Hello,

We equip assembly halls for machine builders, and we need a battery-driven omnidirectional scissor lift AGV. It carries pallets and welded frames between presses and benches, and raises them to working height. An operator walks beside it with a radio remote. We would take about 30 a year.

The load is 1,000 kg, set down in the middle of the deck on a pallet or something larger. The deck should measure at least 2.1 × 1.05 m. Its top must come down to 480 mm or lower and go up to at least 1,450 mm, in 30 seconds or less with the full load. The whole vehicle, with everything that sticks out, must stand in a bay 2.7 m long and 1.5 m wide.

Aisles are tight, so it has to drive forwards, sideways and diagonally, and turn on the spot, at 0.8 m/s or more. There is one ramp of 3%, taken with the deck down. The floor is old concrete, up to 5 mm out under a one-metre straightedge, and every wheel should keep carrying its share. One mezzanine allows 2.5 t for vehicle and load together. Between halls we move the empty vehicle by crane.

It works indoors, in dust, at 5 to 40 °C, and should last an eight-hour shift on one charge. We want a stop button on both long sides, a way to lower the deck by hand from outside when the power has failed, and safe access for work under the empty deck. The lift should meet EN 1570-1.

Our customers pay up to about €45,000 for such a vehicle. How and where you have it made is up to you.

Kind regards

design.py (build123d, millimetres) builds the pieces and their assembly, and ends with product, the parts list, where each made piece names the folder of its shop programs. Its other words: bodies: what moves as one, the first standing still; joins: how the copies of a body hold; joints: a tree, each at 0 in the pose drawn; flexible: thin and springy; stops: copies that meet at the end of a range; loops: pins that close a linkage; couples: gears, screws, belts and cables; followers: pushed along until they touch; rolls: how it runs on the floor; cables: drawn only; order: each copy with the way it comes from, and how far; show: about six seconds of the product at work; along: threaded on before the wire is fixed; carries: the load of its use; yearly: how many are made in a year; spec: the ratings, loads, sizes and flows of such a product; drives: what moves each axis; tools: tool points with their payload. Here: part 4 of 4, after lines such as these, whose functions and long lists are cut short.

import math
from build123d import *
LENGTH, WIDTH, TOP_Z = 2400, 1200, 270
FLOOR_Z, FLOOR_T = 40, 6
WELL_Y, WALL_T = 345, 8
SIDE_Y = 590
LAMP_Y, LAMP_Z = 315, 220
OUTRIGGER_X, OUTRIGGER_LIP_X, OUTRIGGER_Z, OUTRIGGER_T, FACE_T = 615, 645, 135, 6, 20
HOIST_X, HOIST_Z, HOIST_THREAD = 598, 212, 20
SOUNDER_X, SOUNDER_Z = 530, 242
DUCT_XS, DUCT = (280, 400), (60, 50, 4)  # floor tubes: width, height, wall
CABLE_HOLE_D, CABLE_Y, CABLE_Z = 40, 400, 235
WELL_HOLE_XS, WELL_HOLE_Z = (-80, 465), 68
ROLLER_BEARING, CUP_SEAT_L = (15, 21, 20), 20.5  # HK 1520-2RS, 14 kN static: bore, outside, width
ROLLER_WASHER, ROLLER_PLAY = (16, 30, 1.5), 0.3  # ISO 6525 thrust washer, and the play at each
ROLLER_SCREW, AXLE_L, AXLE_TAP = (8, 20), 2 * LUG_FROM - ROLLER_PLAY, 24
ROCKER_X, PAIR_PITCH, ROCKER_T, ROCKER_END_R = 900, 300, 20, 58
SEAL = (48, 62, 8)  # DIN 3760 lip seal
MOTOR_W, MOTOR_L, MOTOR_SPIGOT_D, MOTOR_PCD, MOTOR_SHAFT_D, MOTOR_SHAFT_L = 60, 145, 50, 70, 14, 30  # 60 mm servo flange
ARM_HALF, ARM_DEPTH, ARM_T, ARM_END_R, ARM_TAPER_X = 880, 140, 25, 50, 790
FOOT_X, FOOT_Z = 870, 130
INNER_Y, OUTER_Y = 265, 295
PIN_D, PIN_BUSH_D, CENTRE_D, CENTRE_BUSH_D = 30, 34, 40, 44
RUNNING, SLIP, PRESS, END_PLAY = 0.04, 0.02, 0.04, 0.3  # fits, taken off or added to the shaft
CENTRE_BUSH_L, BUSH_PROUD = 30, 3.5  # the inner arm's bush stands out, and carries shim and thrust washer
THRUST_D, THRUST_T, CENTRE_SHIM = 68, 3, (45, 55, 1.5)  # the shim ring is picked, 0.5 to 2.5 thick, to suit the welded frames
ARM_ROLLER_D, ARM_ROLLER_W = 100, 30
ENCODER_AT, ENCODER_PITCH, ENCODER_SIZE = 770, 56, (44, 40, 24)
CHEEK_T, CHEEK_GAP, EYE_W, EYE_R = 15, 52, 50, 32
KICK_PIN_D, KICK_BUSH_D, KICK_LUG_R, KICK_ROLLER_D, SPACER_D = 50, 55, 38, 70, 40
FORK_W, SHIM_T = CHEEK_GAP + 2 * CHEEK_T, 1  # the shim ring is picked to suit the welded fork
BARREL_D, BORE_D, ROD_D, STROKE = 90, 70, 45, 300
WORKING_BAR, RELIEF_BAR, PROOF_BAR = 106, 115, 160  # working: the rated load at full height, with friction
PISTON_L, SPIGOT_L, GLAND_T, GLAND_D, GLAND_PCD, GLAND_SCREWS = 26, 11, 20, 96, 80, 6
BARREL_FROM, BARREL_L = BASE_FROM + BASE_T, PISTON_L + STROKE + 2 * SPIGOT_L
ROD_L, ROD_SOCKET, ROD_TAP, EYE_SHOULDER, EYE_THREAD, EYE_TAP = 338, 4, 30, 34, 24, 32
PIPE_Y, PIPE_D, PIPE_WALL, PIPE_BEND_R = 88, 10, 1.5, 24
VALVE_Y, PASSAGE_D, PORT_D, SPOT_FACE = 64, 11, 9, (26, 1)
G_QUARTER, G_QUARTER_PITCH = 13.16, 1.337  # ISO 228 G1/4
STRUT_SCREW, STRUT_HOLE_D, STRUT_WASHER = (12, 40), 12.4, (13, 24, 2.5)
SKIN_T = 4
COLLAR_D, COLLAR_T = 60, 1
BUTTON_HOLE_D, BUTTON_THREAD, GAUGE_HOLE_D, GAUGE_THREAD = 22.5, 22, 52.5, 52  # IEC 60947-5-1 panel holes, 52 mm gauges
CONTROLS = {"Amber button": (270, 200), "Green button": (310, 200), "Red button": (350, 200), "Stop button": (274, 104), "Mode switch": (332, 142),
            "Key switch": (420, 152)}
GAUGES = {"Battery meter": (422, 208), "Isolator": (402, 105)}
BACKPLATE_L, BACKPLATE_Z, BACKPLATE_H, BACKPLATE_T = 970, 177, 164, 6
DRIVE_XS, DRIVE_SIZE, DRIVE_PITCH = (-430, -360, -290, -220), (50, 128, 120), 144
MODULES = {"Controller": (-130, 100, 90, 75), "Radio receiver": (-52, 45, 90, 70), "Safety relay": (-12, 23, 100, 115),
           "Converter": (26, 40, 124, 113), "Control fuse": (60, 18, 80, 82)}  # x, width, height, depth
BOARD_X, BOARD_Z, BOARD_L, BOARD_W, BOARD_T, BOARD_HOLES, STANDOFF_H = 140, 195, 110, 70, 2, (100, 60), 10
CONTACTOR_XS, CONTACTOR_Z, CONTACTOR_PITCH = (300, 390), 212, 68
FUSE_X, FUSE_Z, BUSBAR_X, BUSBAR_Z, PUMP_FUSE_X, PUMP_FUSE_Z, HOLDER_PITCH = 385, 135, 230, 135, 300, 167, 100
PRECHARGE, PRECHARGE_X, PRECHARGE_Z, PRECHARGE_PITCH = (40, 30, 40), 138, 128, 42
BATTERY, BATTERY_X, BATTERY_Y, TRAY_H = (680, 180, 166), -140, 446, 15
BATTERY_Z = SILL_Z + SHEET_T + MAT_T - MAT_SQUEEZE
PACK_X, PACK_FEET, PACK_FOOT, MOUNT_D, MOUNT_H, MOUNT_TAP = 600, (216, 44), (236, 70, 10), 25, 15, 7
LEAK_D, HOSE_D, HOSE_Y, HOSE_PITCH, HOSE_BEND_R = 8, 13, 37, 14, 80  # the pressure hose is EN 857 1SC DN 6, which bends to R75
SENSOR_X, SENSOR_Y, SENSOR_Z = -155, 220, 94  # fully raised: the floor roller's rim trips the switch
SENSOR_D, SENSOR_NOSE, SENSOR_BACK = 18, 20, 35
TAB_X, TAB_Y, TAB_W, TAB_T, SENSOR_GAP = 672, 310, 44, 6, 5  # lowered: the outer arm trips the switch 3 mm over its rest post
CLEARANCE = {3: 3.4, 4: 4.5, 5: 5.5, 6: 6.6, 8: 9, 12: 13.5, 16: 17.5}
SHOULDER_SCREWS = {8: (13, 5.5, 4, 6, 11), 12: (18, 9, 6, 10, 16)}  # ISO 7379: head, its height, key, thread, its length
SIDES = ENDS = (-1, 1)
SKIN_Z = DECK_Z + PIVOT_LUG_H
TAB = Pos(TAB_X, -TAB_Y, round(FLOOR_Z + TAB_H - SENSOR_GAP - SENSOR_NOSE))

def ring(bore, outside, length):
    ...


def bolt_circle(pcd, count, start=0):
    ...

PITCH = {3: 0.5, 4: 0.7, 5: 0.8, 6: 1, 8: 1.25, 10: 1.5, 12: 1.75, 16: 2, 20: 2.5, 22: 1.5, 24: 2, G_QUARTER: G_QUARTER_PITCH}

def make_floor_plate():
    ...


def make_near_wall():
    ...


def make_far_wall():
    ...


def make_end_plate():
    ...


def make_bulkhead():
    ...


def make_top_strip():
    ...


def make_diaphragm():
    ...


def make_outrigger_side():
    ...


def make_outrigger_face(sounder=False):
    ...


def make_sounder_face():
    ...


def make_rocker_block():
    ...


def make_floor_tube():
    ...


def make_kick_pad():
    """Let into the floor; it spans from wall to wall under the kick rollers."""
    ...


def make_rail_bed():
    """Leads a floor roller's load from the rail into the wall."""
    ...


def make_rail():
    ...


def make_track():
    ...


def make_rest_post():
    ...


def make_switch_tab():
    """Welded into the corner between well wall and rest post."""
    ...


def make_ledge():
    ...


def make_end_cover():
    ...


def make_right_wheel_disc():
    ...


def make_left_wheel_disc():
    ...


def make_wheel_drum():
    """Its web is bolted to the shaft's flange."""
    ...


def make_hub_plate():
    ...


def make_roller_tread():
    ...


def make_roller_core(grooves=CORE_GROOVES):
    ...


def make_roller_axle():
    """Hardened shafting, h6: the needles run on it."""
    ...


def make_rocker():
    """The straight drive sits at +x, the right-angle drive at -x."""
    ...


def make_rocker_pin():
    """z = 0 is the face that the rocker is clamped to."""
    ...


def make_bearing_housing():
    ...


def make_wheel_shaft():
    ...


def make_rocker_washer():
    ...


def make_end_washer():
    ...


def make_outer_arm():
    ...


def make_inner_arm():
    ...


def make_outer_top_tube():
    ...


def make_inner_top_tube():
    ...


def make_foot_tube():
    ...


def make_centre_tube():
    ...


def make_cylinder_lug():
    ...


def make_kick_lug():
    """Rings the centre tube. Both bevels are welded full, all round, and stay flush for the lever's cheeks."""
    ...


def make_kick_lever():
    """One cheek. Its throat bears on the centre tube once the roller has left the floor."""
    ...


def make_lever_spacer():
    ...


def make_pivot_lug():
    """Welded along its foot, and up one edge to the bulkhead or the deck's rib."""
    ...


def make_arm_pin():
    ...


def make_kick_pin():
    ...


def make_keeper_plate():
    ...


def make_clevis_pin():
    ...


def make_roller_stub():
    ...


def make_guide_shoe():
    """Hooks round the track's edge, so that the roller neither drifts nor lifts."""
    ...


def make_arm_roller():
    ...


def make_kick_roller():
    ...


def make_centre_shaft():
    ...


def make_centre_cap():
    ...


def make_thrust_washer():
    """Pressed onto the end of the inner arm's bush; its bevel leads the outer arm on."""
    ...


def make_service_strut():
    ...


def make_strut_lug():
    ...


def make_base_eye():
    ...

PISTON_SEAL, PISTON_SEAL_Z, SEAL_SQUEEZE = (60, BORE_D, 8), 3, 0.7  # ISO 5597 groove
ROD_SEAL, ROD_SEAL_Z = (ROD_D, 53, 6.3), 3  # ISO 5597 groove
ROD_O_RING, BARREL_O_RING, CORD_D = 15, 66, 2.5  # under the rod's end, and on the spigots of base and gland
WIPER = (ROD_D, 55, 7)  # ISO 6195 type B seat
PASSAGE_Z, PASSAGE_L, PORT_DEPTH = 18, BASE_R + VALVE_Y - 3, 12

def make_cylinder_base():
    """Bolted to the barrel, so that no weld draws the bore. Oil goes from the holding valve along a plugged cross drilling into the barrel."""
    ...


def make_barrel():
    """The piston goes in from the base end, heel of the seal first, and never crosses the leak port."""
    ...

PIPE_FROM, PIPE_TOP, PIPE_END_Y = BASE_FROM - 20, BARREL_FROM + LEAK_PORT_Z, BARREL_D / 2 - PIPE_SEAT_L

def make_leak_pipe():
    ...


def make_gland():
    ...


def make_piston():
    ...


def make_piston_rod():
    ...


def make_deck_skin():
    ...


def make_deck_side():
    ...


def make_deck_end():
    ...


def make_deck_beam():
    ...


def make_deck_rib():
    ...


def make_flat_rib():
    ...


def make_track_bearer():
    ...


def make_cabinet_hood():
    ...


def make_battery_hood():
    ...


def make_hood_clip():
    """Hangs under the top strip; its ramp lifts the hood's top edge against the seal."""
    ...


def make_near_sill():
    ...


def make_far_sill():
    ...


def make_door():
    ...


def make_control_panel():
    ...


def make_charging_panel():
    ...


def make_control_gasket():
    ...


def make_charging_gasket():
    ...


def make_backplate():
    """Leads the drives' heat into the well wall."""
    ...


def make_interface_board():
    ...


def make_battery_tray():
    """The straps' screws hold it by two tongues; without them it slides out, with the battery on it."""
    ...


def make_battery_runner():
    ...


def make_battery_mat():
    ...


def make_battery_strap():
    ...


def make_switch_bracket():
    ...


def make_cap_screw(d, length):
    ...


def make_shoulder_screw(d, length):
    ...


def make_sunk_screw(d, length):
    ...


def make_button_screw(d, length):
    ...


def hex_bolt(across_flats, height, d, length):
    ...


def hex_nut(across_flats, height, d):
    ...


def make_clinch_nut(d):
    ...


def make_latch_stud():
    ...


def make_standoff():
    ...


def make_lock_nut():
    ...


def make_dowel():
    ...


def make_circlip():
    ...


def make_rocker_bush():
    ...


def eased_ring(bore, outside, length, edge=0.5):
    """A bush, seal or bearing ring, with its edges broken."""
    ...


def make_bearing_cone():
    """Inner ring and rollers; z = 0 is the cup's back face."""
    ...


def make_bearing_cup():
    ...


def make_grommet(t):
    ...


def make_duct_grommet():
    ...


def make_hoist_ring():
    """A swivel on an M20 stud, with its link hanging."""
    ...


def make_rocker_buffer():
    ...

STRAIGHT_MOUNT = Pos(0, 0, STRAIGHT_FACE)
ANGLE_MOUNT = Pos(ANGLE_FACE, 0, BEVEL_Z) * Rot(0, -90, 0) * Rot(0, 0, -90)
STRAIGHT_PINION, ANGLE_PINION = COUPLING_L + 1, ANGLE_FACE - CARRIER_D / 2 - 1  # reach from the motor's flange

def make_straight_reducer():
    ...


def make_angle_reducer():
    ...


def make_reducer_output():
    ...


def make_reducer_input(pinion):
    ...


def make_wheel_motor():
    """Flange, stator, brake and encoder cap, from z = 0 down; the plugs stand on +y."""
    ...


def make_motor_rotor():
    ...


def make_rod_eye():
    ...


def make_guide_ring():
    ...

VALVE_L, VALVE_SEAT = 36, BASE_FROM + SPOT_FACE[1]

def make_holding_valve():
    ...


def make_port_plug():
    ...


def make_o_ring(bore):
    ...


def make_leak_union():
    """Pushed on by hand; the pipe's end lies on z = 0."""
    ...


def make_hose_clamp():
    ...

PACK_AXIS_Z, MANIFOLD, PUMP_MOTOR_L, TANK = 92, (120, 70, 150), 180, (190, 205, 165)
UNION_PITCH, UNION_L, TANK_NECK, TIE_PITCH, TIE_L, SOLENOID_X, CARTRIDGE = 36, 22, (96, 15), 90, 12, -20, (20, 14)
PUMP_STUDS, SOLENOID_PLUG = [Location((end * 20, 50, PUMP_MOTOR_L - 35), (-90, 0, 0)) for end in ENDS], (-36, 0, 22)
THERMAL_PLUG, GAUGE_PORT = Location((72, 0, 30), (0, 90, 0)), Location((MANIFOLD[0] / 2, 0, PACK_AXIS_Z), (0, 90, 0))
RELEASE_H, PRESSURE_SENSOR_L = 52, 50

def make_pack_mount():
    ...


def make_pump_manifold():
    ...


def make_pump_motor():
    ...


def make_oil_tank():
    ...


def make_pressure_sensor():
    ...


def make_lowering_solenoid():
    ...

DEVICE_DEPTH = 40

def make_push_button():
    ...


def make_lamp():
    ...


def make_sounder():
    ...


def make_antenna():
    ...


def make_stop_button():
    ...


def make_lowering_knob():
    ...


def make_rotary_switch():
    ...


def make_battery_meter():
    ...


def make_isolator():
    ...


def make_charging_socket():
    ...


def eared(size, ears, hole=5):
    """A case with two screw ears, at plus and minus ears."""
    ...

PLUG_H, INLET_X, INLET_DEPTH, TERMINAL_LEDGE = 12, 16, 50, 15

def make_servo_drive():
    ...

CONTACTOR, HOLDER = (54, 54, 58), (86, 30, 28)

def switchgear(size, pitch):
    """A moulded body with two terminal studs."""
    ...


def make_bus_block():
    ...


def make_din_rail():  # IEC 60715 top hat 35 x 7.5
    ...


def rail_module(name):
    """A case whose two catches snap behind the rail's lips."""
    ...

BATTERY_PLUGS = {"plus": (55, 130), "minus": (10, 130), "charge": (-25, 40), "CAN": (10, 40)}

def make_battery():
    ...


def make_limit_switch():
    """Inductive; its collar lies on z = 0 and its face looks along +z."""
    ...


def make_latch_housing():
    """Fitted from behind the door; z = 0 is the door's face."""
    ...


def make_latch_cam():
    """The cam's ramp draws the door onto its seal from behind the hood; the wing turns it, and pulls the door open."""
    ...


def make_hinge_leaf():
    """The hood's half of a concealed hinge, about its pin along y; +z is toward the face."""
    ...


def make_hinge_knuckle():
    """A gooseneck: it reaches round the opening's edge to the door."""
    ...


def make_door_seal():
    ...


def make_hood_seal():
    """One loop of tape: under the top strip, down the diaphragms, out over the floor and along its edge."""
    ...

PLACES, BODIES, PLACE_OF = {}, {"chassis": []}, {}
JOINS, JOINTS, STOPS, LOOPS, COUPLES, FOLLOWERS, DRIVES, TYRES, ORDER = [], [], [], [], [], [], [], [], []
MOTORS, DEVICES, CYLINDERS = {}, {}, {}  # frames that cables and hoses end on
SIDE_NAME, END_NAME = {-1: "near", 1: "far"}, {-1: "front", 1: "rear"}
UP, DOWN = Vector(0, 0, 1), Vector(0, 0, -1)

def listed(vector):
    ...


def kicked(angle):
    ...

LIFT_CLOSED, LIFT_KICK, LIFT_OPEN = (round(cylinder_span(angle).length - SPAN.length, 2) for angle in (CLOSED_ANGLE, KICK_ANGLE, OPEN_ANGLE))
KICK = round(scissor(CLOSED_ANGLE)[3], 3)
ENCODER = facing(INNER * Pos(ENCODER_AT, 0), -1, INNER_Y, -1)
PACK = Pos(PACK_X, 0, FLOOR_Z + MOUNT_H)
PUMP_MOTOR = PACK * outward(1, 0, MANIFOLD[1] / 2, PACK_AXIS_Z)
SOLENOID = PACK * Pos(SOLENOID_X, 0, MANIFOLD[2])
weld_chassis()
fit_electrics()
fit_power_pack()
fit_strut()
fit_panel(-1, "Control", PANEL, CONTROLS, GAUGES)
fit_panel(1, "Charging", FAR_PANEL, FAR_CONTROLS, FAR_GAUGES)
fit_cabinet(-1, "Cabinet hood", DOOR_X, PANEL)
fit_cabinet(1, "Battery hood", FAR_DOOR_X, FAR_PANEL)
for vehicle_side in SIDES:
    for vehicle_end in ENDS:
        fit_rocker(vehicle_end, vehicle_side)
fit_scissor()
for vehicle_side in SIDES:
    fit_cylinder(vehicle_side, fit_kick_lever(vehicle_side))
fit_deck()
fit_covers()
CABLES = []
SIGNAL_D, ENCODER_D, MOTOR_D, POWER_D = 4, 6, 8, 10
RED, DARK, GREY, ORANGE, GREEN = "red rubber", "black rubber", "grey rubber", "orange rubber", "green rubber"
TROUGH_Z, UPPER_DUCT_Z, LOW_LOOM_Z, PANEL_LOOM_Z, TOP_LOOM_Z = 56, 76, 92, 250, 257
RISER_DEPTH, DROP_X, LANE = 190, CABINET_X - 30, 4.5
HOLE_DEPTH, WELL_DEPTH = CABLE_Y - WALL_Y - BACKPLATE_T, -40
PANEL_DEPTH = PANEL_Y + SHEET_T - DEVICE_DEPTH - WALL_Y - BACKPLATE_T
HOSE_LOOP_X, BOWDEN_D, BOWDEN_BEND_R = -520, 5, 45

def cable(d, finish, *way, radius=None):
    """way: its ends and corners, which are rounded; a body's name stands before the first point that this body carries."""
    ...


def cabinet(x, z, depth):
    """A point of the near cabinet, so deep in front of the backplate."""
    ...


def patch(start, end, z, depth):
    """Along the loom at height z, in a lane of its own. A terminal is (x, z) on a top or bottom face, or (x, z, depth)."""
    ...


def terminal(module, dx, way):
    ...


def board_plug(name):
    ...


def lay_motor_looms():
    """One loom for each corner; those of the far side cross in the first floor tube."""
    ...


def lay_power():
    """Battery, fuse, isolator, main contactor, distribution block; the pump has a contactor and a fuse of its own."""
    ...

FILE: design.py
def lay_controls():
    """24 V, the stop circuit, CAN, the panel and the antenna."""
    for dx, module, depth in ((-14, terminal("Controller", 44, -1), 8), (-6, terminal("Radio receiver", 0, -1), 13),
                              (2, terminal("Safety relay", -5, -1), 18)):
        cable(SIGNAL_D, GREY, *patch(terminal("Converter", dx, -1), module, LOW_LOOM_Z, depth))
    cable(SIGNAL_D, GREY, *patch(terminal("Safety relay", 0, -1), board_plug("24 V"), LOW_LOOM_Z, 37))
    cable(ENCODER_D, GREY, *patch(terminal("Controller", 0, -1), board_plug("inputs"), LOW_LOOM_Z - 8, 58))
    cable(SIGNAL_D, GREY, *patch(terminal("Radio receiver", -10, 1), terminal("Controller", 40, 1), TOP_LOOM_Z, 30))
    cable(SIGNAL_D, GREY, *patch(terminal("Radio receiver", 8, 1), terminal("Safety relay", -5, 1), TOP_LOOM_Z, 40))
    coil_z, drive_z = CONTACTOR_Z + CONTACTOR[1] / 2, BACKPLATE_Z + DRIVE_SIZE[1] / 2
    cable(SIGNAL_D, GREY, *patch(board_plug("pump"), (CONTACTOR_XS[0], coil_z), TOP_LOOM_Z, 45))
    cable(SIGNAL_D, GREY, *patch(terminal("Safety relay", 5, 1), (CONTACTOR_XS[1], coil_z), TOP_LOOM_Z, 20))
    cable(SIGNAL_D, GREY, *patch((CONTACTOR_XS[1] - 15, coil_z), terminal("Safety relay", 5, 1), TOP_LOOM_Z, 26))  # mirror contact
    cable(SIGNAL_D, GREY, *patch(terminal("Safety relay", -5, 1), terminal("Controller", 30, 1), PANEL_LOOM_Z, 47))  # signal contact
    cable(SIGNAL_D, GREY, *patch(terminal("Safety relay", 8, -1), (PRECHARGE_X + 14, PRECHARGE_Z - PRECHARGE[1] / 2), LOW_LOOM_Z - 6, 18))
    for start, depth in ((terminal("Safety relay", -5, 1), 14), (terminal("Controller", -40, 1), 40)):  # safe torque off and CAN, from drive to drive
        for x in DRIVE_XS[::-1]:
            cable(SIGNAL_D, GREY, *patch(start, (x + 15, drive_z), TOP_LOOM_Z, depth))
            start = (x - 15, drive_z)
    for k, name in enumerate(("Battery meter", "Amber button", "Green button", "Red button", "Key switch", "Mode switch", "Stop button")):
        module, dx = ("Safety relay", 2 * k - 7) if name in ("Stop button", "Amber button") else ("Controller", 14 * k - 35)
        (x, z), seat = terminal(module, dx, 1), PANEL_DEPTH + COLLAR_T * (name == "Stop button")
        cable(SIGNAL_D, GREY, *patch((*(CONTROLS | GAUGES)[name], seat), (x, z - TERMINAL_LEDGE / 2, MODULES[module][3] - TERMINAL_LEDGE),
                                     PANEL_LOOM_Z, PANEL_DEPTH - 15 - 5 * k))
    button, link = (DEVICES[1, "Stop button"] * Pos(0, 0, -DEVICE_DEPTH)).position, BATTERY_ENDS["CAN"]
    stop_x, link_x, y = DUCT_XS[1] + 2, DUCT_XS[1] - 6, button.Y - 15
    cable(SIGNAL_D, GREY, button, (button.X, y, button.Z), (button.X, y, TROUGH_Z), (stop_x, CABLE_Y, TROUGH_Z),
          *patch((stop_x, TROUGH_Z), terminal("Safety relay", 5, -1), LOW_LOOM_Z, 25))
    cable(SIGNAL_D, GREY, link, link + (30, 0, 0), (link_x, link.Y, TROUGH_Z),
          *patch((link_x, TROUGH_Z), terminal("Controller", 40, -1), LOW_LOOM_Z, 43))
    antenna, x = (DEVICES[1, "Antenna"] * Pos(0, 0, -DEVICE_DEPTH)).position, DUCT_XS[1] + 21
    cable(SIGNAL_D, DARK, antenna, (antenna.X, y, antenna.Z), (x, y, antenna.Z), (x, y, UPPER_DUCT_Z),
          *patch((x, UPPER_DUCT_Z), terminal("Radio receiver", 12, -1), LOW_LOOM_Z + 10, 43))


def lay_outlying():
    """Lamps, sounder, limit switches, lift encoder, and the power pack's sensors and lowering valve."""
    over_z, window_x = CABLE_Z + 12, ROCKER_X + PAIR_PITCH / 2 + 28
    for end in ENDS:
        near, far = (Vector(end * (LENGTH / 2 - DEVICE_DEPTH), side * LAMP_Y, LAMP_Z) for side in SIDES)
        back, aside = Vector(-end * 25, 0, 0), Vector(0, 5, 0)
        cable(SIGNAL_D, GREY, *patch(board_plug(f"{END_NAME[end]} lamps"), (end * (DROP_X - 30), 0), TOP_LOOM_Z, 52)[:-1],
              cabinet(end * (DROP_X + 15), over_z, HOLE_DEPTH),
              (end * window_x, -CABLE_Y, over_z), (end * window_x, near.Y - aside.Y, LAMP_Z), near - aside)
        cable(SIGNAL_D, GREY, near + aside, near + aside + back, far + back, far)
    cable(SIGNAL_D, GREY, *patch(board_plug("sounder"), (DROP_X - 30, 0), TOP_LOOM_Z, 57)[:-1], cabinet(DROP_X + 15, over_z, HOLE_DEPTH + 6),
          cabinet(SOUNDER_X, over_z, HOLE_DEPTH + 6),
          (SOUNDER_X, DEVICE_DEPTH - SIDE_Y, SOUNDER_Z))
    floor_z = FLOOR_Z + SIGNAL_D
    hole_x, tail = WELL_HOLE_XS[0], SENSOR_BACK - SENSOR_Y
    y = tail + 16
    cable(SIGNAL_D, GREY, (SENSOR_X, tail, SENSOR_Z), (SENSOR_X, y, SENSOR_Z), (SENSOR_X, y, floor_z), (hole_x, y, floor_z),
          cabinet(hole_x, WELL_HOLE_Z, WELL_DEPTH), cabinet(hole_x, WELL_HOLE_Z, 30), cabinet(*terminal("Controller", 14, -1), 30))
    thermal, gauge, lowered = (at.position for at in (PUMP_MOTOR * THERMAL_PLUG, PACK * GAUGE_PORT * Pos(0, 0, PRESSURE_SENSOR_L),
                                                      TAB * Pos(0, 0, -SENSOR_BACK)))
    front_x, rear_x, z = DUCT_XS[1] + 45, gauge.X + 30, WELL_HOLE_Z - 2
    leads = ([thermal, (front_x, thermal.Y, thermal.Z), (front_x, thermal.Y, floor_z), (front_x, -220, floor_z)],
             [gauge, (rear_x, 0, gauge.Z), (rear_x, 0, floor_z), (rear_x, -220, floor_z), (WELL_HOLE_XS[1], -220, floor_z)],
             [lowered, (TAB_X, -TAB_Y, floor_z), (TAB_X, -INNER_Y, floor_z), (WELL_HOLE_XS[1] + 12, -INNER_Y, floor_z)])
    for lane, lead in enumerate(leads, -1):
        hole_x = WELL_HOLE_XS[1] + 12 * lane
        cable(SIGNAL_D, GREY, *lead, cabinet(hole_x, z, WELL_DEPTH),
              *patch((hole_x, z), terminal("Controller", -20 - 8 * lane, -1), z, 49 + 5 * lane)[1:])
    valve_x, encoder_x, z = WELL_HOLE_XS[1] - 5, WELL_HOLE_XS[1] + 5, WELL_HOLE_Z - 8
    plug, bow = ((ENCODER * Pos(0, 0, ENCODER_SIZE[2] + out)).position for out in (0, 30))
    cable(SIGNAL_D, GREY, *patch(terminal("Controller", 33, -1), (encoder_x - 30, z), LOW_LOOM_Z, 54), cabinet(encoder_x, z, 54),
          (encoder_x, 10 - INNER_Y, z), (FOOT_X - 130, 10 - INNER_Y, floor_z),
          (FOOT_X + 20, bow.Y, floor_z), (FOOT_X + 20, bow.Y, FOOT_Z), "inner frame", bow, plug)
    plug = (SOLENOID * Pos(*SOLENOID_PLUG)).position
    cable(SIGNAL_D, GREY, *patch(board_plug("valve"), (valve_x - 30, z), LOW_LOOM_Z, 48), cabinet(valve_x, z, 48), (valve_x, -200, z),
          (plug.X - 50, -150, z), (plug.X - 50, -50, z), plug + (-50, -50, 0), plug + (-50, 0, 0), plug)


def lay_release():
    """A Bowden cable opens the lowering valve from outside the vehicle when the power has failed."""
    knob, valve = (DEVICES[1, "Lowering knob"] * Pos(0, 0, -DEVICE_DEPTH)).position, (SOLENOID * Pos(0, 0, RELEASE_H)).position
    hole_x, top = WELL_HOLE_XS[1], valve + UP * (BOWDEN_BEND_R + 5)
    cable(BOWDEN_D, DARK, knob, knob - (0, 60, 0), (hole_x, CABLE_Y, WELL_HOLE_Z), (hole_x, INNER_Y, WELL_HOLE_Z), (hole_x + 40, 210, WELL_HOLE_Z),
          (hole_x + 40, 100, WELL_HOLE_Z), (hole_x + 40, 100, top.Z), top, valve, radius=BOWDEN_BEND_R)


def lay_hoses():
    """Over the floor tubes, then in a loop on the floor that follows each cylinder."""
    x, over_z = PACK_X - MANIFOLD[0] / 2 - UNION_L, FLOOR_Z + DUCT[1] + HOSE_D
    for side, at in CYLINDERS.items():
        for d, way, port in ((HOSE_D, -1, Pos(0, VALVE_Y, VALVE_SEAT - VALVE_L)), (LEAK_D, 1, Pos(0, PIPE_Y, PIPE_FROM))):
            union = Vector(x, side * UNION_PITCH / 2, PACK.position.Z + PACK_AXIS_Z + way * UNION_PITCH / 2)
            inset = HOSE_PITCH * (way > 0)  # the leak hose lies inside the pressure hose's bend
            loop_x, y, z, radius = HOSE_LOOP_X + inset, side * (HOSE_Y + way * HOSE_PITCH / 2), FLOOR_Z + d / 2, HOSE_BEND_R - inset
            through = cable(d, DARK, union, union - (30, 0, 0), (DUCT_XS[1], y, over_z), (DUCT_XS[0] - 50, y, over_z), (-50, y, z), (loop_x, y, z),
                            (loop_x, y + side * (radius + 1), z), radius=radius)
            through.pop()
            through.append([f"{SIDE_NAME[side]} cylinder", listed((at * port).position), listed(at.z_axis.direction)])


BATTERY_ENDS = {name: Vector(BATTERY_X + BATTERY[0] / 2 + PLUG_H, BATTERY_Y + y, BATTERY_Z + z) for name, (y, z) in BATTERY_PLUGS.items()}

lay_motor_looms()
lay_power()
lay_controls()
lay_outlying()
lay_release()
lay_hoses()

# ======================================================================== Assembly

def copies(name, piece):
    return [at * piece for at in PLACES[name]]


if __name__ == "__main__":
    assembly = Compound(children=[
        *copies("Floor plate", make_floor_plate()),  # Floor plate
        *copies("Near wall", make_near_wall()),  # Near wall
        *copies("Far wall", make_far_wall()),  # Far wall
        *copies("End plate", make_end_plate()),  # End plate
        *copies("Bulkhead", make_bulkhead()),  # Bulkhead
        *copies("Top strip", make_top_strip()),  # Top strip
        *copies("Diaphragm", make_diaphragm()),  # Diaphragm
        *copies("Outrigger side", make_outrigger_side()),  # Outrigger side
        *copies("Outrigger face", make_outrigger_face()),  # Outrigger face
        *copies("Sounder face", make_sounder_face()),  # Sounder face
        *copies("Rocker block", make_rocker_block()),  # Rocker block
        *copies("Floor tube", make_floor_tube()),  # Floor tube
        *copies("Kick pad", make_kick_pad()),  # Kick pad
        *copies("Rail bed", make_rail_bed()),  # Rail bed
        *copies("Rail", make_rail()),  # Rail
        *copies("Track", make_track()),  # Track
        *copies("Rest post", make_rest_post()),  # Rest post
        *copies("Switch tab", make_switch_tab()),  # Switch tab
        *copies("Ledge", make_ledge()),  # Ledge
        *copies("End cover", make_end_cover()),  # End cover
        *copies("Right wheel disc", make_right_wheel_disc()),  # Right wheel disc
        *copies("Left wheel disc", make_left_wheel_disc()),  # Left wheel disc
        *copies("Wheel drum", make_wheel_drum()),  # Wheel drum
        *copies("Hub plate", make_hub_plate()),  # Hub plate
        *copies("Roller tread", make_roller_tread()),  # Roller tread
        *copies("Roller core", make_roller_core()),  # Roller core
        *copies("Roller axle", make_roller_axle()),  # Roller axle
        *copies("Rocker", make_rocker()),  # Rocker
        *copies("Rocker pin", make_rocker_pin()),  # Rocker pin
        *copies("Rocker washer", make_rocker_washer()),  # Rocker washer
        *copies("Bearing housing", make_bearing_housing()),  # Bearing housing
        *copies("Wheel shaft", make_wheel_shaft()),  # Wheel shaft
        *copies("End washer", make_end_washer()),  # End washer
        *copies("Outer arm", make_outer_arm()),  # Outer arm
        *copies("Inner arm", make_inner_arm()),  # Inner arm
        *copies("Outer top tube", make_outer_top_tube()),  # Outer top tube
        *copies("Inner top tube", make_inner_top_tube()),  # Inner top tube
        *copies("Foot tube", make_foot_tube()),  # Foot tube
        *copies("Centre tube", make_centre_tube()),  # Centre tube
        *copies("Cylinder lug", make_cylinder_lug()),  # Cylinder lug
        *copies("Kick lug", make_kick_lug()),  # Kick lug
        *copies("Kick lever", make_kick_lever()),  # Kick lever
        *copies("Lever spacer", make_lever_spacer()),  # Lever spacer
        *copies("Pivot lug", make_pivot_lug()),  # Pivot lug
        *copies("Service strut", make_service_strut()),  # Service strut
        *copies("Strut lug", make_strut_lug()),  # Strut lug
        *copies("Arm pin", make_arm_pin()),  # Arm pin
        *copies("Kick pin", make_kick_pin()),  # Kick pin
        *copies("Keeper plate", make_keeper_plate()),  # Keeper plate
        *copies("Clevis pin", make_clevis_pin()),  # Clevis pin
        *copies("Roller stub", make_roller_stub()),  # Roller stub
        *copies("Guide shoe", make_guide_shoe()),  # Guide shoe
        *copies("Arm roller", make_arm_roller()),  # Arm roller
        *copies("Kick roller", make_kick_roller()),  # Kick roller
        *copies("Centre shaft", make_centre_shaft()),  # Centre shaft
        *copies("Centre cap", make_centre_cap()),  # Centre cap
        *copies("Thrust washer", make_thrust_washer()),  # Thrust washer
        *copies("Base eye", make_base_eye()),  # Base eye
        *copies("Cylinder base", make_cylinder_base()),  # Cylinder base
        *copies("Barrel", make_barrel()),  # Barrel
        *copies("Leak pipe", make_leak_pipe()),  # Leak pipe
        *copies("Gland", make_gland()),  # Gland
        *copies("Piston", make_piston()),  # Piston
        *copies("Piston rod", make_piston_rod()),  # Piston rod
        *copies("Deck skin", make_deck_skin()),  # Deck skin
        *copies("Deck side", make_deck_side()),  # Deck side
        *copies("Deck end", make_deck_end()),  # Deck end
        *copies("Deck beam", make_deck_beam()),  # Deck beam
        *copies("Deck rib", make_deck_rib()),  # Deck rib
        *copies("Flat rib", make_flat_rib()),  # Flat rib
        *copies("Track bearer", make_track_bearer()),  # Track bearer
        *copies("Cabinet hood", make_cabinet_hood()),  # Cabinet hood
        *copies("Battery hood", make_battery_hood()),  # Battery hood
        *copies("Hood clip", make_hood_clip()),  # Hood clip
        *copies("Near sill", make_near_sill()),  # Near sill
        *copies("Far sill", make_far_sill()),  # Far sill
        *copies("Door", make_door()),  # Door
        *copies("Control panel", make_control_panel()),  # Control panel
        *copies("Charging panel", make_charging_panel()),  # Charging panel
        *copies("Control gasket", make_control_gasket()),  # Control gasket
        *copies("Charging gasket", make_charging_gasket()),  # Charging gasket
        *copies("Backplate", make_backplate()),  # Backplate
        *copies("Interface board", make_interface_board()),  # Interface board
        *copies("Battery tray", make_battery_tray()),  # Battery tray
        *copies("Battery runner", make_battery_runner()),  # Battery runner
        *copies("Battery mat", make_battery_mat()),  # Battery mat
        *copies("Battery strap", make_battery_strap()),  # Battery strap
        *copies("Switch bracket", make_switch_bracket()),  # Switch bracket
        *copies("Screw M3x6, thread lock", make_cap_screw(3, 6)),  # Screw M3x6, thread lock
        *copies("Screw M4x6, thread lock", make_cap_screw(4, 6)),  # Screw M4x6, thread lock
        *copies("Screw M4x8, thread lock", make_cap_screw(4, 8)),  # Screw M4x8, thread lock
        *copies("Screw M5x16, thread lock", make_cap_screw(5, 16)),  # Screw M5x16, thread lock
        *copies("Screw M6x8, thread lock", make_cap_screw(6, 8)),  # Screw M6x8, thread lock
        *copies("Screw M6x12, thread lock", make_cap_screw(6, 12)),  # Screw M6x12, thread lock
        *copies("Screw M6x16, thread lock", make_cap_screw(6, 16)),  # Screw M6x16, thread lock
        *copies("Screw M6x25, thread lock", make_cap_screw(6, 25)),  # Screw M6x25, thread lock
        *copies("Screw M6x40, thread lock", make_cap_screw(6, 40)),  # Screw M6x40, thread lock
        *copies("Screw M8x16, thread lock", make_cap_screw(8, 16)),  # Screw M8x16, thread lock
        *copies("Screw M8x25, thread lock", make_cap_screw(8, 25)),  # Screw M8x25, thread lock
        *copies("Screw M8x30, thread lock", make_cap_screw(8, 30)),  # Screw M8x30, thread lock
        *copies("Screw M8x45, thread lock", make_cap_screw(8, 45)),  # Screw M8x45, thread lock
        *copies("Piston screw, thread lock", make_cap_screw(12, 35)),  # Piston screw, thread lock
        *copies("Rocker screw, thread lock", make_cap_screw(16, 40)),  # Rocker screw, thread lock
        *copies("Cover screw", make_sunk_screw(6, 16)),  # Cover screw
        *copies("Centre screw, thread lock", make_sunk_screw(12, 35)),  # Centre screw, thread lock
        *copies("Panel screw, thread lock", make_button_screw(4, 10)),  # Panel screw, thread lock
        *copies("Hood screw", make_button_screw(5, 10)),  # Hood screw
        *copies("End bolt, thread lock", hex_bolt(18, 7.5, 12, 25)),  # End bolt, thread lock
        *copies("Latch nut", hex_nut(7, 3.2, 4)),  # Latch nut
        *copies("Latch stud", make_latch_stud()),  # Latch stud
        *copies("Panel clinch nut", make_clinch_nut(4)),  # Panel clinch nut
        *copies("Board standoff", make_standoff()),  # Board standoff
        *copies("Roller screw, thread lock", make_shoulder_screw(*ROLLER_SCREW)),  # Roller screw, thread lock
        *copies("Strut screw", make_shoulder_screw(*STRUT_SCREW)),  # Strut screw
        *copies("Strut washer", ring(*STRUT_WASHER)),  # Strut washer
        *copies("Strut nut", hex_nut(16, 11.4, 10)),  # Strut nut
        *copies("Shim ring", ring(PIN_D + 0.1, 42, SHIM_T)),  # Shim ring
        *copies("Centre shim", ring(*CENTRE_SHIM)),  # Centre shim
        *copies("Bearing lock nut", make_lock_nut()),  # Bearing lock nut
        *copies("Dowel", make_dowel()),  # Dowel
        *copies("Circlip", make_circlip()),  # Circlip
        *copies("Panel nut", hex_nut(27, 4, BUTTON_THREAD)),  # Panel nut
        *copies("Ring nut", ring(GAUGE_THREAD, 62, 8)),  # Ring nut
        *copies("Switch nut", hex_nut(24, 4, SENSOR_D)),  # Switch nut
        *copies("Roller bearing", eased_ring(ROLLER_BEARING[0] + RUNNING, *ROLLER_BEARING[1:])),  # Roller bearing
        *copies("Roller washer", ring(*ROLLER_WASHER)),  # Roller washer
        *copies("Wheel bearing cup", make_bearing_cup()),  # Wheel bearing cup
        *copies("Wheel bearing cone", make_bearing_cone()),  # Wheel bearing cone
        *copies("Shaft seal", eased_ring(*SEAL)),  # Shaft seal
        *copies("Rocker bush", make_rocker_bush()),  # Rocker bush
        *copies("Centre bush", eased_ring(CENTRE_D, CENTRE_BUSH_D, ARM_T)),  # Centre bush
        *copies("Inner centre bush", eased_ring(CENTRE_D, CENTRE_BUSH_D, CENTRE_BUSH_L)),  # Inner centre bush
        *copies("Arm bush", eased_ring(PIN_D, PIN_BUSH_D, ARM_T)),  # Arm bush
        *copies("Roller bush", eased_ring(PIN_D, PIN_BUSH_D, ARM_ROLLER_W)),  # Roller bush
        *copies("Eye bush", eased_ring(PIN_D, PIN_BUSH_D, EYE_W)),  # Eye bush
        *copies("Kick bush", eased_ring(KICK_PIN_D, KICK_BUSH_D, EYE_W)),  # Kick bush
        *copies("Wall grommet", make_grommet(WALL_T)),  # Wall grommet
        *copies("Grommet", make_grommet(OUTRIGGER_T)),  # Grommet
        *copies("Duct grommet", make_duct_grommet()),  # Duct grommet
        *copies("Rocker buffer", make_rocker_buffer()),  # Rocker buffer
        *copies("Hoist ring", make_hoist_ring()),  # Hoist ring
        *copies("Straight reducer", make_straight_reducer()),  # Straight reducer
        *copies("Straight reducer input", make_reducer_input(STRAIGHT_PINION)),  # Straight reducer input
        *copies("Straight reducer output", make_reducer_output()),  # Straight reducer output
        *copies("Angle reducer", make_angle_reducer()),  # Angle reducer
        *copies("Angle reducer input", make_reducer_input(ANGLE_PINION)),  # Angle reducer input
        *copies("Angle reducer output", make_reducer_output()),  # Angle reducer output
        *copies("Wheel motor", make_wheel_motor()),  # Wheel motor
        *copies("Motor rotor", make_motor_rotor()),  # Motor rotor
        *copies("Rod eye", make_rod_eye()),  # Rod eye
        *copies("Piston seal", eased_ring(PISTON_SEAL[0], BORE_D + 2 * SEAL_SQUEEZE, 5.8)),  # Piston seal
        *copies("Rod seal", eased_ring(ROD_D - 2 * SEAL_SQUEEZE, ROD_SEAL[1], 4.5)),  # Rod seal
        *copies("Piston O-ring", make_o_ring(ROD_O_RING)),  # Piston O-ring
        *copies("Barrel O-ring", make_o_ring(BARREL_O_RING)),  # Barrel O-ring
        *copies("Guide ring", make_guide_ring()),  # Guide ring
        *copies("Rod wiper", eased_ring(*WIPER)),  # Rod wiper
        *copies("Port plug", make_port_plug()),  # Port plug
        *copies("Holding valve", make_holding_valve()),  # Holding valve

        *copies("Leak union", make_leak_union()),  # Leak union
        *copies("Hose clamp", make_hose_clamp()),  # Hose clamp
        *copies("Pack mount", make_pack_mount()),  # Pack mount
        *copies("Pump manifold", make_pump_manifold()),  # Pump manifold
        *copies("Pump motor", make_pump_motor()),  # Pump motor
        *copies("Oil tank", make_oil_tank()),  # Oil tank
        *copies("Lowering solenoid", make_lowering_solenoid()),  # Lowering solenoid
        *copies("Lowering knob", make_lowering_knob()),  # Lowering knob
        *copies("Pressure sensor", make_pressure_sensor()),  # Pressure sensor
        *copies("Battery", make_battery()),  # Battery
        *copies("Servo drive", make_servo_drive()),  # Servo drive
        *copies("Contactor", switchgear(CONTACTOR, CONTACTOR_PITCH)),  # Contactor
        *copies("Main fuse", switchgear(HOLDER, HOLDER_PITCH)),  # Main fuse
        *copies("Pump fuse", switchgear(HOLDER, HOLDER_PITCH)),  # Pump fuse
        *copies("Precharge relay", eared(PRECHARGE, (0, PRECHARGE_PITCH / 2))),  # Precharge relay
        *copies("Bus block", make_bus_block()),  # Bus block
        *copies("DIN rail", make_din_rail()),  # DIN rail
        *copies("Controller", rail_module("Controller")),  # Controller
        *copies("Radio receiver", rail_module("Radio receiver")),  # Radio receiver
        *copies("Safety relay", rail_module("Safety relay")),  # Safety relay
        *copies("Converter", rail_module("Converter")),  # Converter
        *copies("Control fuse", rail_module("Control fuse")),  # Control fuse
        *copies("Antenna", make_antenna()),  # Antenna
        *copies("Lift encoder", eared(ENCODER_SIZE, (0, ENCODER_PITCH / 2), CLEARANCE[6])),  # Lift encoder
        *copies("Limit switch", make_limit_switch()),  # Limit switch
        *copies("Lamp", make_lamp()),  # Lamp
        *copies("Sounder", make_sounder()),  # Sounder
        *copies("Amber button", make_push_button()),  # Amber button
        *copies("Green button", make_push_button()),  # Green button
        *copies("Red button", make_push_button()),  # Red button
        *copies("Stop button", make_stop_button()),  # Stop button
        *copies("Stop collar", ring(BUTTON_HOLE_D, COLLAR_D, COLLAR_T)),  # Stop collar
        *copies("Mode switch", make_rotary_switch()),  # Mode switch
        *copies("Key switch", make_rotary_switch()),  # Key switch
        *copies("Battery meter", make_battery_meter()),  # Battery meter
        *copies("Isolator", make_isolator()),  # Isolator
        *copies("Charging socket", make_charging_socket()),  # Charging socket
        *copies("Latch housing", make_latch_housing()),  # Latch housing
        *copies("Latch cam", make_latch_cam()),  # Latch cam
        *copies("Hinge leaf", make_hinge_leaf()),  # Hinge leaf
        *copies("Hinge knuckle", make_hinge_knuckle()),  # Hinge knuckle
        *copies("Door seal", make_door_seal()),  # Door seal
        *copies("Hood seal", make_hood_seal()),  # Hood seal
    ])

S355, DC01, C45, CRMO = "structural steel S355", "steel DC01", "steel C45", "alloy steel 42CrMo4"
ALUMINIUM, FREE_CUTTING, SHAFT_STEEL = "aluminium 6061-T6", "free-cutting steel 11SMnPb30", "hardened shaft steel"
YELLOW, WHITE, AMBER, BLACK, BLACKED, ZINC = "#f9d414 paint", "#e6e4dc paint", "#d6b678 plastic", "black plastic", "blackened steel", "zinc steel"
MOTOR = "servo motor 60 mm, 48 V 400 W 3000 rpm 1.27 N m, with encoder and 1.5 N m brake"
STRAIGHT_REDUCER, ANGLE_REDUCER = "planetary reducer 70, 40:1, 50 N m", "right-angle planetary reducer 70, 40:1, 50 N m"
POWER_PACK = (f"hydraulic power pack 48 V 2 kW with thermal switch, 5.5 L/min, {RELIEF_BAR} bar relief, 6 L tank, 24 V lowering valve "
              "with pressure-compensated flow control 5.5 L/min")


def made(name, material, finish):
    return {name: {"folder": name.lower().replace(" ", "_"), "material": material, "finish": finish}}


def bought(name, finish, material, grams, *threads):
    return {"bought": name, "finish": finish, "material": material, "grams": grams} | ({"threads": list(threads)} if threads else {})


def male(d, start, end, pitch=None):
    return {"male": True, "d": d, "pitch": pitch or PITCH[d], "from": [0, 0, start], "to": [0, 0, end]}


def female(d, start, end, pitch=None):
    return male(d, start, end, pitch) | {"male": False}


def shoulder_screw(d, length, grams):
    thread, thread_l = SHOULDER_SCREWS[d][3:]
    return bought(f"shoulder screw ISO 7379 {d}x{length}, M{thread}", ZINC, "steel", grams, male(thread, -length, -length - thread_l))


def placed(thread, at):
    return thread | {end: listed((at * Pos(*thread[end])).position) for end in ("from", "to")}


def motor_threads(mount):
    return [placed(female(5, 0, 12), mount * Pos(x, y)) for x, y in bolt_circle(MOTOR_PCD, 4, 45)]


TIE_BOLTS = [Pos(end * TIE_PITCH / 2, 0) for end in ENDS]
MANIFOLD_THREADS = [placed(female(CARTRIDGE[0], 0, -CARTRIDGE[1] - 4, 1.5), PACK.inverse() * SOLENOID),
                    placed(female(G_QUARTER, 0, -PORT_DEPTH - 2), GAUGE_PORT),
                    *[placed(female(6, 0, -TIE_L - 4), PACK.inverse() * PUMP_MOTOR * at) for at in TIE_BOLTS]]
BUTTON, GAUGE = male(BUTTON_THREAD, 0, -DEVICE_DEPTH), male(GAUGE_THREAD, 0, -DEVICE_DEPTH, 1.5)

product = {
    "name": "Omnidirectional scissor lift AGV on Mecanum wheels",
    "yearly": 30,
    "pieces": {
        **made("Floor plate", S355, YELLOW),
        **made("Near wall", S355, YELLOW),
        **made("Far wall", S355, YELLOW),
        **made("End plate", S355, YELLOW),
        **made("Bulkhead", S355, YELLOW),
        **made("Top strip", S355, YELLOW),
        **made("Diaphragm", S355, YELLOW),
        **made("Outrigger side", S355, YELLOW),
        **made("Outrigger face", S355, YELLOW),
        **made("Sounder face", S355, YELLOW),
        **made("Rocker block", S355, YELLOW),
        **made("Floor tube", S355, YELLOW),
        **made("Kick pad", "wear steel 450 HB", YELLOW),
        **made("Rail bed", S355, YELLOW),
        **made("Rail", S355, YELLOW),
        **made("Track", S355, YELLOW),
        **made("Rest post", S355, YELLOW),
        **made("Switch tab", S355, YELLOW),
        **made("Ledge", S355, YELLOW),
        **made("End cover", S355, YELLOW),
        **made("Right wheel disc", ALUMINIUM, "aluminium"),
        **made("Left wheel disc", ALUMINIUM, "aluminium"),
        **made("Wheel drum", ALUMINIUM, "aluminium"),
        **made("Hub plate", S355, BLACKED),
        **made("Roller tread", "TPU", AMBER),
        **made("Roller core", FREE_CUTTING, "steel"),
        **made("Roller axle", SHAFT_STEEL, "steel"),
        **made("Rocker", S355, YELLOW),
        **made("Rocker pin", CRMO, BLACKED),
        **made("Rocker washer", CRMO, BLACKED),
        **made("Bearing housing", C45, BLACKED),
        **made("Wheel shaft", CRMO, BLACKED),
        **made("End washer", S355, ZINC),
        **made("Outer arm", S355, YELLOW),
        **made("Inner arm", S355, YELLOW),
        **made("Outer top tube", S355, YELLOW),
        **made("Inner top tube", S355, YELLOW),
        **made("Foot tube", S355, YELLOW),
        **made("Centre tube", S355, YELLOW),
        **made("Cylinder lug", S355, YELLOW),
        **made("Kick lug", S355, YELLOW),
        **made("Kick lever", S355, YELLOW),
        **made("Lever spacer", S355, YELLOW),
        **made("Pivot lug", S355, YELLOW),
        **made("Service strut", S355, YELLOW),
        **made("Strut lug", S355, YELLOW),
        **made("Arm pin", CRMO, ZINC),
        **made("Kick pin", CRMO, ZINC),
        **made("Keeper plate", S355, BLACKED),
        **made("Clevis pin", CRMO, BLACKED),
        **made("Roller stub", CRMO, BLACKED),
        **made("Guide shoe", "cast iron", BLACKED),
        **made("Arm roller", CRMO, BLACKED),
        **made("Kick roller", CRMO, "steel"),
        **made("Centre shaft", SHAFT_STEEL, "steel"),
        **made("Centre cap", C45, BLACKED),
        **made("Thrust washer", "phosphor bronze", "bronze"),
        **made("Base eye", S355, YELLOW),
        **made("Cylinder base", S355, YELLOW),
        **made("Barrel", S355, YELLOW),
        **made("Leak pipe", "mild steel S235", YELLOW),
        **made("Gland", "cast iron", YELLOW),
        **made("Piston", C45, "steel"),
        **made("Piston rod", SHAFT_STEEL, "chrome"),
        **made("Deck skin", S355, YELLOW),
        **made("Deck side", S355, YELLOW),
        **made("Deck end", S355, YELLOW),
        **made("Deck beam", S355, YELLOW),
        **made("Deck rib", S355, YELLOW),
        **made("Flat rib", S355, YELLOW),
        **made("Track bearer", S355, YELLOW),
        **made("Cabinet hood", DC01, WHITE),
        **made("Battery hood", DC01, WHITE),
        **made("Hood clip", S355, YELLOW),
        **made("Near sill", S355, YELLOW),
        **made("Far sill", S355, YELLOW),
        **made("Door", DC01, WHITE),
        **made("Control panel", DC01, WHITE),
        **made("Charging panel", DC01, WHITE),
        **made("Control gasket", "rubber EPDM", "black rubber"),
        **made("Charging gasket", "rubber EPDM", "black rubber"),
        **made("Backplate", ALUMINIUM, "aluminium"),
        **made("Interface board", "FR4", "green plastic"),
        **made("Battery tray", DC01, ZINC),
        **made("Battery runner", S355, YELLOW),
        **made("Battery mat", "rubber NBR", "black rubber"),
        **made("Battery strap", DC01, ZINC),
        **made("Switch bracket", "mild steel S235", ZINC),
        "Screw M3x6, thread lock": {"bought": "ISO4762 M3x6"},
        "Screw M4x6, thread lock": {"bought": "ISO4762 M4x6"},
        "Screw M4x8, thread lock": {"bought": "ISO4762 M4x8"},
        "Screw M5x16, thread lock": {"bought": "ISO4762 M5x16"},
        "Screw M6x8, thread lock": {"bought": "ISO4762 M6x8"},
        "Screw M6x12, thread lock": {"bought": "ISO4762 M6x12"},
        "Screw M6x16, thread lock": {"bought": "ISO4762 M6x16"},
        "Screw M6x25, thread lock": {"bought": "ISO4762 M6x25"},
        "Screw M6x40, thread lock": {"bought": "ISO4762 M6x40"},
        "Screw M8x16, thread lock": {"bought": "ISO4762 M8x16"},
        "Screw M8x25, thread lock": {"bought": "ISO4762 M8x25", "finish": ZINC},
        "Screw M8x30, thread lock": {"bought": "ISO4762 M8x30", "finish": BLACKED},
        "Screw M8x45, thread lock": {"bought": "ISO4762 M8x45"},
        "Piston screw, thread lock": {"bought": "ISO4762 M12x35"},
        "Rocker screw, thread lock": {"bought": "ISO4762 M16x40"},
        "Cover screw": {"bought": "ISO10642 M6x16"},
        "Centre screw, thread lock": {"bought": "ISO10642 M12x35", "finish": BLACKED},
        "Panel screw, thread lock": {"bought": "ISO7380 M4x10", "finish": ZINC},
        "Hood screw": {"bought": "ISO7380 M5x10", "finish": ZINC},
        "End bolt, thread lock": {"bought": "ISO4017 M12x25"},
        "Latch nut": {"bought": "ISO4032 M4"},
        "Latch stud": {"bought": "STUD M4x10"},
        "Panel clinch nut": {"bought": "CLINCH M4"},
        "Board standoff": bought("hexagon standoff M3 x 10, male-female", "brass", "brass", 2, male(3, 0, -5), female(3, STANDOFF_H, STANDOFF_H - 7)),
        "Roller screw, thread lock": shoulder_screw(*ROLLER_SCREW, 17),
        "Strut screw": shoulder_screw(*STRUT_SCREW, 60),
        "Strut washer": {"bought": "ISO7089 M12"},
        "Strut nut": {"bought": "ISO7040 M10"},
        "Shim ring": bought("shim ring DIN 988 30x42x1", BLACKED, "steel", 5),
        "Centre shim": bought("shim ring DIN 988 45x55x1.5", BLACKED, "steel", 9),
        "Bearing lock nut": bought("self-locking bearing nut M30x1.5", "steel", "steel", 45, female(30, 0, -7, 1.5)),
        "Dowel": {"bought": "ISO2338 6x16"},
        "Circlip": bought("circlip DIN 471 30x1.5", BLACKED, "spring steel", 4) | {"flexible": True},
        "Panel nut": bought("panel nut M22x1.5", ZINC, "brass", 8, female(BUTTON_THREAD, 0, 4)),
        "Ring nut": bought("ring nut M52x1.5", BLACK, "PA6", 9, female(GAUGE_THREAD, 0, 8, 1.5)),
        "Switch nut": bought("thin nut M18x1", ZINC, "brass", 8, female(SENSOR_D, 0, 4, 1)),
        "Roller bearing": bought("drawn cup needle bearing HK1520-2RS 15x21x20", "steel", "steel", 18),
        "Roller washer": bought("PTFE-lined thrust washer 16x30x1.5", "bronze", "bronze", 5),
        "Wheel bearing cup": bought("tapered roller bearing 32006 30x55x17", "steel", "steel", 60),
        "Wheel bearing cone": bought("tapered roller bearing 32006 30x55x17", "steel", "steel", 110),
        "Shaft seal": bought("lip seal DIN 3760 AS 48x62x8 NBR", "black rubber", "rubber NBR", 18),
        "Rocker bush": bought("PTFE-lined flanged bush 45x50x26", "bronze", "bronze", 85),
        "Centre bush": bought("PTFE-lined bush 40x44x25", "bronze", "bronze", 50),
        "Inner centre bush": bought("PTFE-lined bush 40x44x30", "bronze", "bronze", 60),
        "Arm bush": bought("PTFE-lined bush 30x34x25", "bronze", "bronze", 38),
        "Roller bush": bought("PTFE-lined bush 30x34x30", "bronze", "bronze", 46),
        "Eye bush": bought("PTFE-lined bush 30x34x50", "bronze", "bronze", 76),
        "Kick bush": bought("PTFE-lined bush 50x55x50", "bronze", "bronze", 158),
        "Wall grommet": bought("grommet for a 40 mm hole in 8 mm", "black rubber", "rubber EPDM", 8),
        "Grommet": bought("grommet for a 40 mm hole in 6 mm", "black rubber", "rubber EPDM", 6),
        "Duct grommet": bought("push-in grommet for a 60 x 50 x 4 tube", "black rubber", "rubber EPDM", 8),
        "Rocker buffer": bought("rubber buffer 20x25 with M6 stud", "black rubber", "rubber NR", 18, male(6, 0, -12)),
        "Hoist ring": bought("swivel hoist ring M20, 2 t", "#e0261c paint", "steel", 1100, male(HOIST_THREAD, 0, -FACE_T)),
        "Straight reducer": bought(STRAIGHT_REDUCER, "aluminium", "steel", 1700, *motor_threads(STRAIGHT_MOUNT)),
        "Straight reducer input": bought(STRAIGHT_REDUCER, "steel", "steel", 90),
        "Straight reducer output": bought(STRAIGHT_REDUCER, "steel", "steel", 520),
        "Angle reducer": bought(ANGLE_REDUCER, "aluminium", "steel", 2500, *motor_threads(ANGLE_MOUNT)),
        "Angle reducer input": bought(ANGLE_REDUCER, "steel", "steel", 90),
        "Angle reducer output": bought(ANGLE_REDUCER, "steel", "steel", 520),
        "Wheel motor": bought(MOTOR, "black paint", "aluminium", 1500),
        "Motor rotor": bought(MOTOR, "steel", "steel", 350),
        "Rod eye": bought("cylinder rod eye 30 with PTFE-lined bush, M24x2", BLACKED, "steel", 1120,
                          male(EYE_THREAD, -EYE_SHOULDER, -EYE_SHOULDER - 28)),
        "Piston seal": bought("piston U-seal 70x60 polyurethane, 400 bar", "black rubber", "TPU", 8),
        "Rod seal": bought("rod U-seal 45x53 NBR", "black rubber", "rubber NBR", 4),
        "Piston O-ring": {"bought": "ORING 15x2.5", "material": "rubber NBR"},
        "Barrel O-ring": {"bought": "ORING 66x2.5", "material": "rubber NBR"},
        "Guide ring": bought("split guide ring 70x65x9.5", "brown plastic", "PTFE", 10),
        "Rod wiper": bought("rod wiper seal 45x55x7", "black rubber", "rubber NBR", 14),
        "Port plug": bought("taper plug DIN 906 R1/4, coated with thread sealant", ZINC, "steel", 8, male(G_QUARTER, 0, 2 - PORT_DEPTH)),
        "Holding valve": bought("hose-burst holding valve G1/4, 350 bar, shuts at 6 L/min", ZINC, "steel", 95, male(G_QUARTER, 0, 2 - PORT_DEPTH)),
        "Leak union": bought("push-in union with collets, 10 mm pipe to 8 mm hose", ZINC, "brass", 30),
        "Hose clamp": bought("four-way hose clamp, 13 and 8 mm", BLACK, "PA6", 62),
        "Pack mount": bought("rubber-to-metal mount 25x15, M6 stud and M6 steel insert", "black rubber", "rubber NBR", 22, male(6, 0, -FLOOR_T),
                             female(6, MOUNT_H, MOUNT_H - MOUNT_TAP)),
        "Pump manifold": bought(POWER_PACK, "aluminium", "aluminium", 4500, *MANIFOLD_THREADS),
        "Pump motor": bought(POWER_PACK, "black paint", "steel", 9000, *[placed(male(6, 0, -TIE_L), at) for at in TIE_BOLTS]),
        "Oil tank": bought(POWER_PACK, "#e6e2cf plastic", "HDPE", 6000),
        "Lowering solenoid": bought(POWER_PACK, BLACK, "steel", 300, male(CARTRIDGE[0], 0, -CARTRIDGE[1], 1.5)),
        "Lowering knob": bought("spring-return pull knob M22 with its Bowden cable", "#d01010 plastic", "PA6", 160, BUTTON),
        "Pressure sensor": bought("pressure sensor 0 to 160 bar, G1/4, 24 V, 4 to 20 mA", "steel", "steel", 70, male(G_QUARTER, 0, 2 - PORT_DEPTH)),
        "Battery": bought("LiFePO4 battery 51.2 V 100 Ah with protection BMS, fuse and thermistors", "dark grey paint", "steel", 42000),
        "Servo drive": bought("two-channel servo drive 48 V, 2 x 30 A peak, CANopen, STO, brake outputs", "dark grey paint", "aluminium", 850),
        "Contactor": bought("DC contactor 200 A, 24 V coil, with mirror contact", BLACK, "PBT-GF30 V0", 430),
        "Main fuse": bought("fuse 160 A 80 V in its holder", BLACK, "PBT-GF30 V0", 120),
        "Pump fuse": bought("fuse 63 A 80 V in its holder", BLACK, "PBT-GF30 V0", 110),
        "Precharge relay": bought("precharge relay 48 V with 10 ohm resistor, 24 V coil", BLACK, "PBT-GF30 V0", 90),
        "Bus block": bought("two-pole distribution block 200 A, four ways fused at 40 A", "grey plastic", "PBT-GF30 V0", 180),
        "DIN rail": bought("DIN rail 35 x 7.5, 270 long", ZINC, "steel", 100),
        "Controller": bought("motion controller 24 V 6 W, CANopen, 16 inputs, 8 outputs", "grey plastic", "PC-ABS V0", 380),
        "Radio receiver": bought("radio remote receiver 24 V 2 W with stop contacts and antenna socket", "orange plastic", "PC-ABS V0", 180),
        "Safety relay": bought("two-channel safety relay 24 V, monitored reset, one delayed output", "yellow plastic", "PC-ABS V0", 190),
        "Converter": bought("DC-DC converter 48 V to 24 V 10 A, short-circuit proof", "aluminium", "aluminium", 760),
        "Control fuse": bought("fuse 10 A 10x38 in its DIN rail holder", "grey plastic", "PBT-GF30 V0", 60),
        "Antenna": bought("puck antenna 2.4 GHz on an M22 stud", BLACK, "PC", 60, BUTTON),
        "Lift encoder": bought("inclination encoder 24 V, CANopen", BLACK, "aluminium", 110),
        "Limit switch": bought("inductive limit switch M18, 24 V, 8 mm range", "#e2502a plastic", "brass", 60, male(SENSOR_D, 0, -SENSOR_BACK, 1)),
        "Lamp": bought("LED warning lamp 22 mm, 24 V 0.5 W", "#e8401c plastic", "PC", 25, BUTTON),
        "Sounder": bought("sounder 22 mm, 24 V 0.5 W", BLACK, "PC", 25, BUTTON),
        "Amber button": bought("lit push button 22 mm, amber, 24 V", "#f0a010 plastic", "PC", 35, BUTTON),
        "Green button": bought("lit push button 22 mm, green, 24 V", "#0f5a48 plastic", "PC", 35, BUTTON),
        "Red button": bought("lit push button 22 mm, red, 24 V", "#b01828 plastic", "PC", 35, BUTTON),
        "Stop button": bought("emergency stop button 22 mm, two NC contacts", "#d01010 plastic", "PC", 60, BUTTON),
        "Stop collar": bought("yellow legend ring 60 for a 22 mm emergency stop", "#f5d800 plastic", "PC", 3),
        "Mode switch": bought("selector switch 22 mm, 24 V", BLACK, "PC", 40, BUTTON),
        "Key switch": bought("key switch 22 mm, 24 V", BLACK, "PC", 60, BUTTON),
        "Battery meter": bought("battery meter 52 mm, 24 V, CAN", BLACK, "PC", 110, GAUGE),
        "Isolator": bought("battery isolator switch 60 V 275 A", BLACK, "PBT-GF30 V0", 220, GAUGE),
        "Charging socket": bought("charging socket 60 V 50 A", BLACK, "PBT-GF30 V0", 120, GAUGE),
        "Latch housing": bought("quarter-turn wing latch with detent", "dark grey paint", "zinc", 80),
        "Latch cam": bought("quarter-turn wing latch with detent", "dark grey paint", "zinc", 90),
        "Hinge leaf": bought("concealed weld-on hinge", WHITE, "mild steel S235", 30),
        "Hinge knuckle": bought("concealed weld-on hinge", WHITE, "mild steel S235", 70),
        "Door seal": bought("self-adhesive EPDM foam tape, 3 thick", "grey rubber", "foam", 4),
        "Hood seal": bought("self-adhesive EPDM foam tape, 5 thick", "grey rubber", "foam", 19),
    },
    "bodies": BODIES,
    "joins": JOINS,
    "joints": JOINTS,
    "stops": STOPS,
    "loops": LOOPS,
    "couples": COUPLES,
    "followers": FOLLOWERS,
    "drives": DRIVES,
    "rolls": {"along": [1, 0, 0], "wheels": TYRES},  # it also runs sideways and turns on the spot
    "tools": [{"on": "Deck skin-1", "at": [0, 0, SKIN_Z + SKIN_T], "payload_kg": 1000}],
    "carries": [{"on": ["Deck skin-1"], "newtons": 10000}],  # centred, and spread over a pallet's area or more
    # 48 V rail, 160 A: battery, fuse, isolator, main contactor, distribution block, in 25 mm2.
    #   Four two-channel servo drives, each on a 40 A way in 2 x 6 mm2, one to a corner: every wheel motor (10 A, 20 A peak) has
    #   an orange cable for its phases and its brake, and a green one for its encoder.
    #   Pump motor, 55 A: pump contactor, 63 A fuse, 25 mm2. The charging socket goes straight to the battery's BMS.
    # 24 V rail, 10 A: the converter, fed ahead of the main contactor in 25 mm2 as far as the control fuse; grey cables, two cores or more each.
    #   Controller: green and red buttons, key and mode switch, both limit switches, the pump motor's thermal switch, the pressure sensor and
    #   the safety relay's signal contact on its inputs; drives, radio receiver, battery, battery meter and lift encoder on CAN.
    #   Pressure and height give the load: over 110% it neither lifts nor drives. The lift is hold-to-run; it halts 300 mm above its rest,
    #   and goes on, with sounder and lamps, only at a new command. The receiver's antenna sits on the far panel.
    #   Interface board, five outputs of the controller: front lamps, sounder, rear lamps, pump contactor coil, lowering valve.
    #   Safety relay: both stop buttons and the remote's stop drop the main contactor, the precharge relay, the drives' torque and the
    #   board's supply, so that the brakes close, the pump stops and the lowering valve shuts. Only the amber button resets it, and only
    #   while the main contactor's mirror contact is shut; the precharge relay then fills the drives before that contactor closes.
    "cables": CABLES,  # plugs, lugs, hose ends and cable ties aren't drawn
    "order": ORDER,  # cables and hoses are laid before the clamp, hoods and covers that hide them
    "show": [{"move": {"lift": LIFT_KICK, **kicked(0)}, "seconds": 1.5},
             {"move": {"lift": LIFT_CLOSED, **kicked(KICK)}, "seconds": 0.4},
             {"move": {"roll": -800}, "seconds": 1.4},
             {"move": {"lift": LIFT_KICK, **kicked(0)}, "seconds": 0.4},
             {"move": {"lift": 0, **kicked(0)}, "seconds": 1.5},
             {"move": {"roll": 0}, "seconds": 1.4}],
    "spec": {
        "size": [LENGTH, None, 1620],
        "grams": 1200000,
        "volts": 48,
        "watts": 450,  # mean over a shift, an estimate
        "run_hours": 8,
        "loads": [{"in": "Barrel-1", "bar": PROOF_BAR}],
        "flows": [{"of": "oil", "bar": PROOF_BAR, "in": listed((at * Pos(0, VALVE_Y, VALVE_SEAT - VALVE_L + 3)).position),
                   "out": listed((at * Pos(0, 0, BARREL_FROM + SPIGOT_L - 2)).position), "bore": 5} for at in CYLINDERS.values()],
    },
}
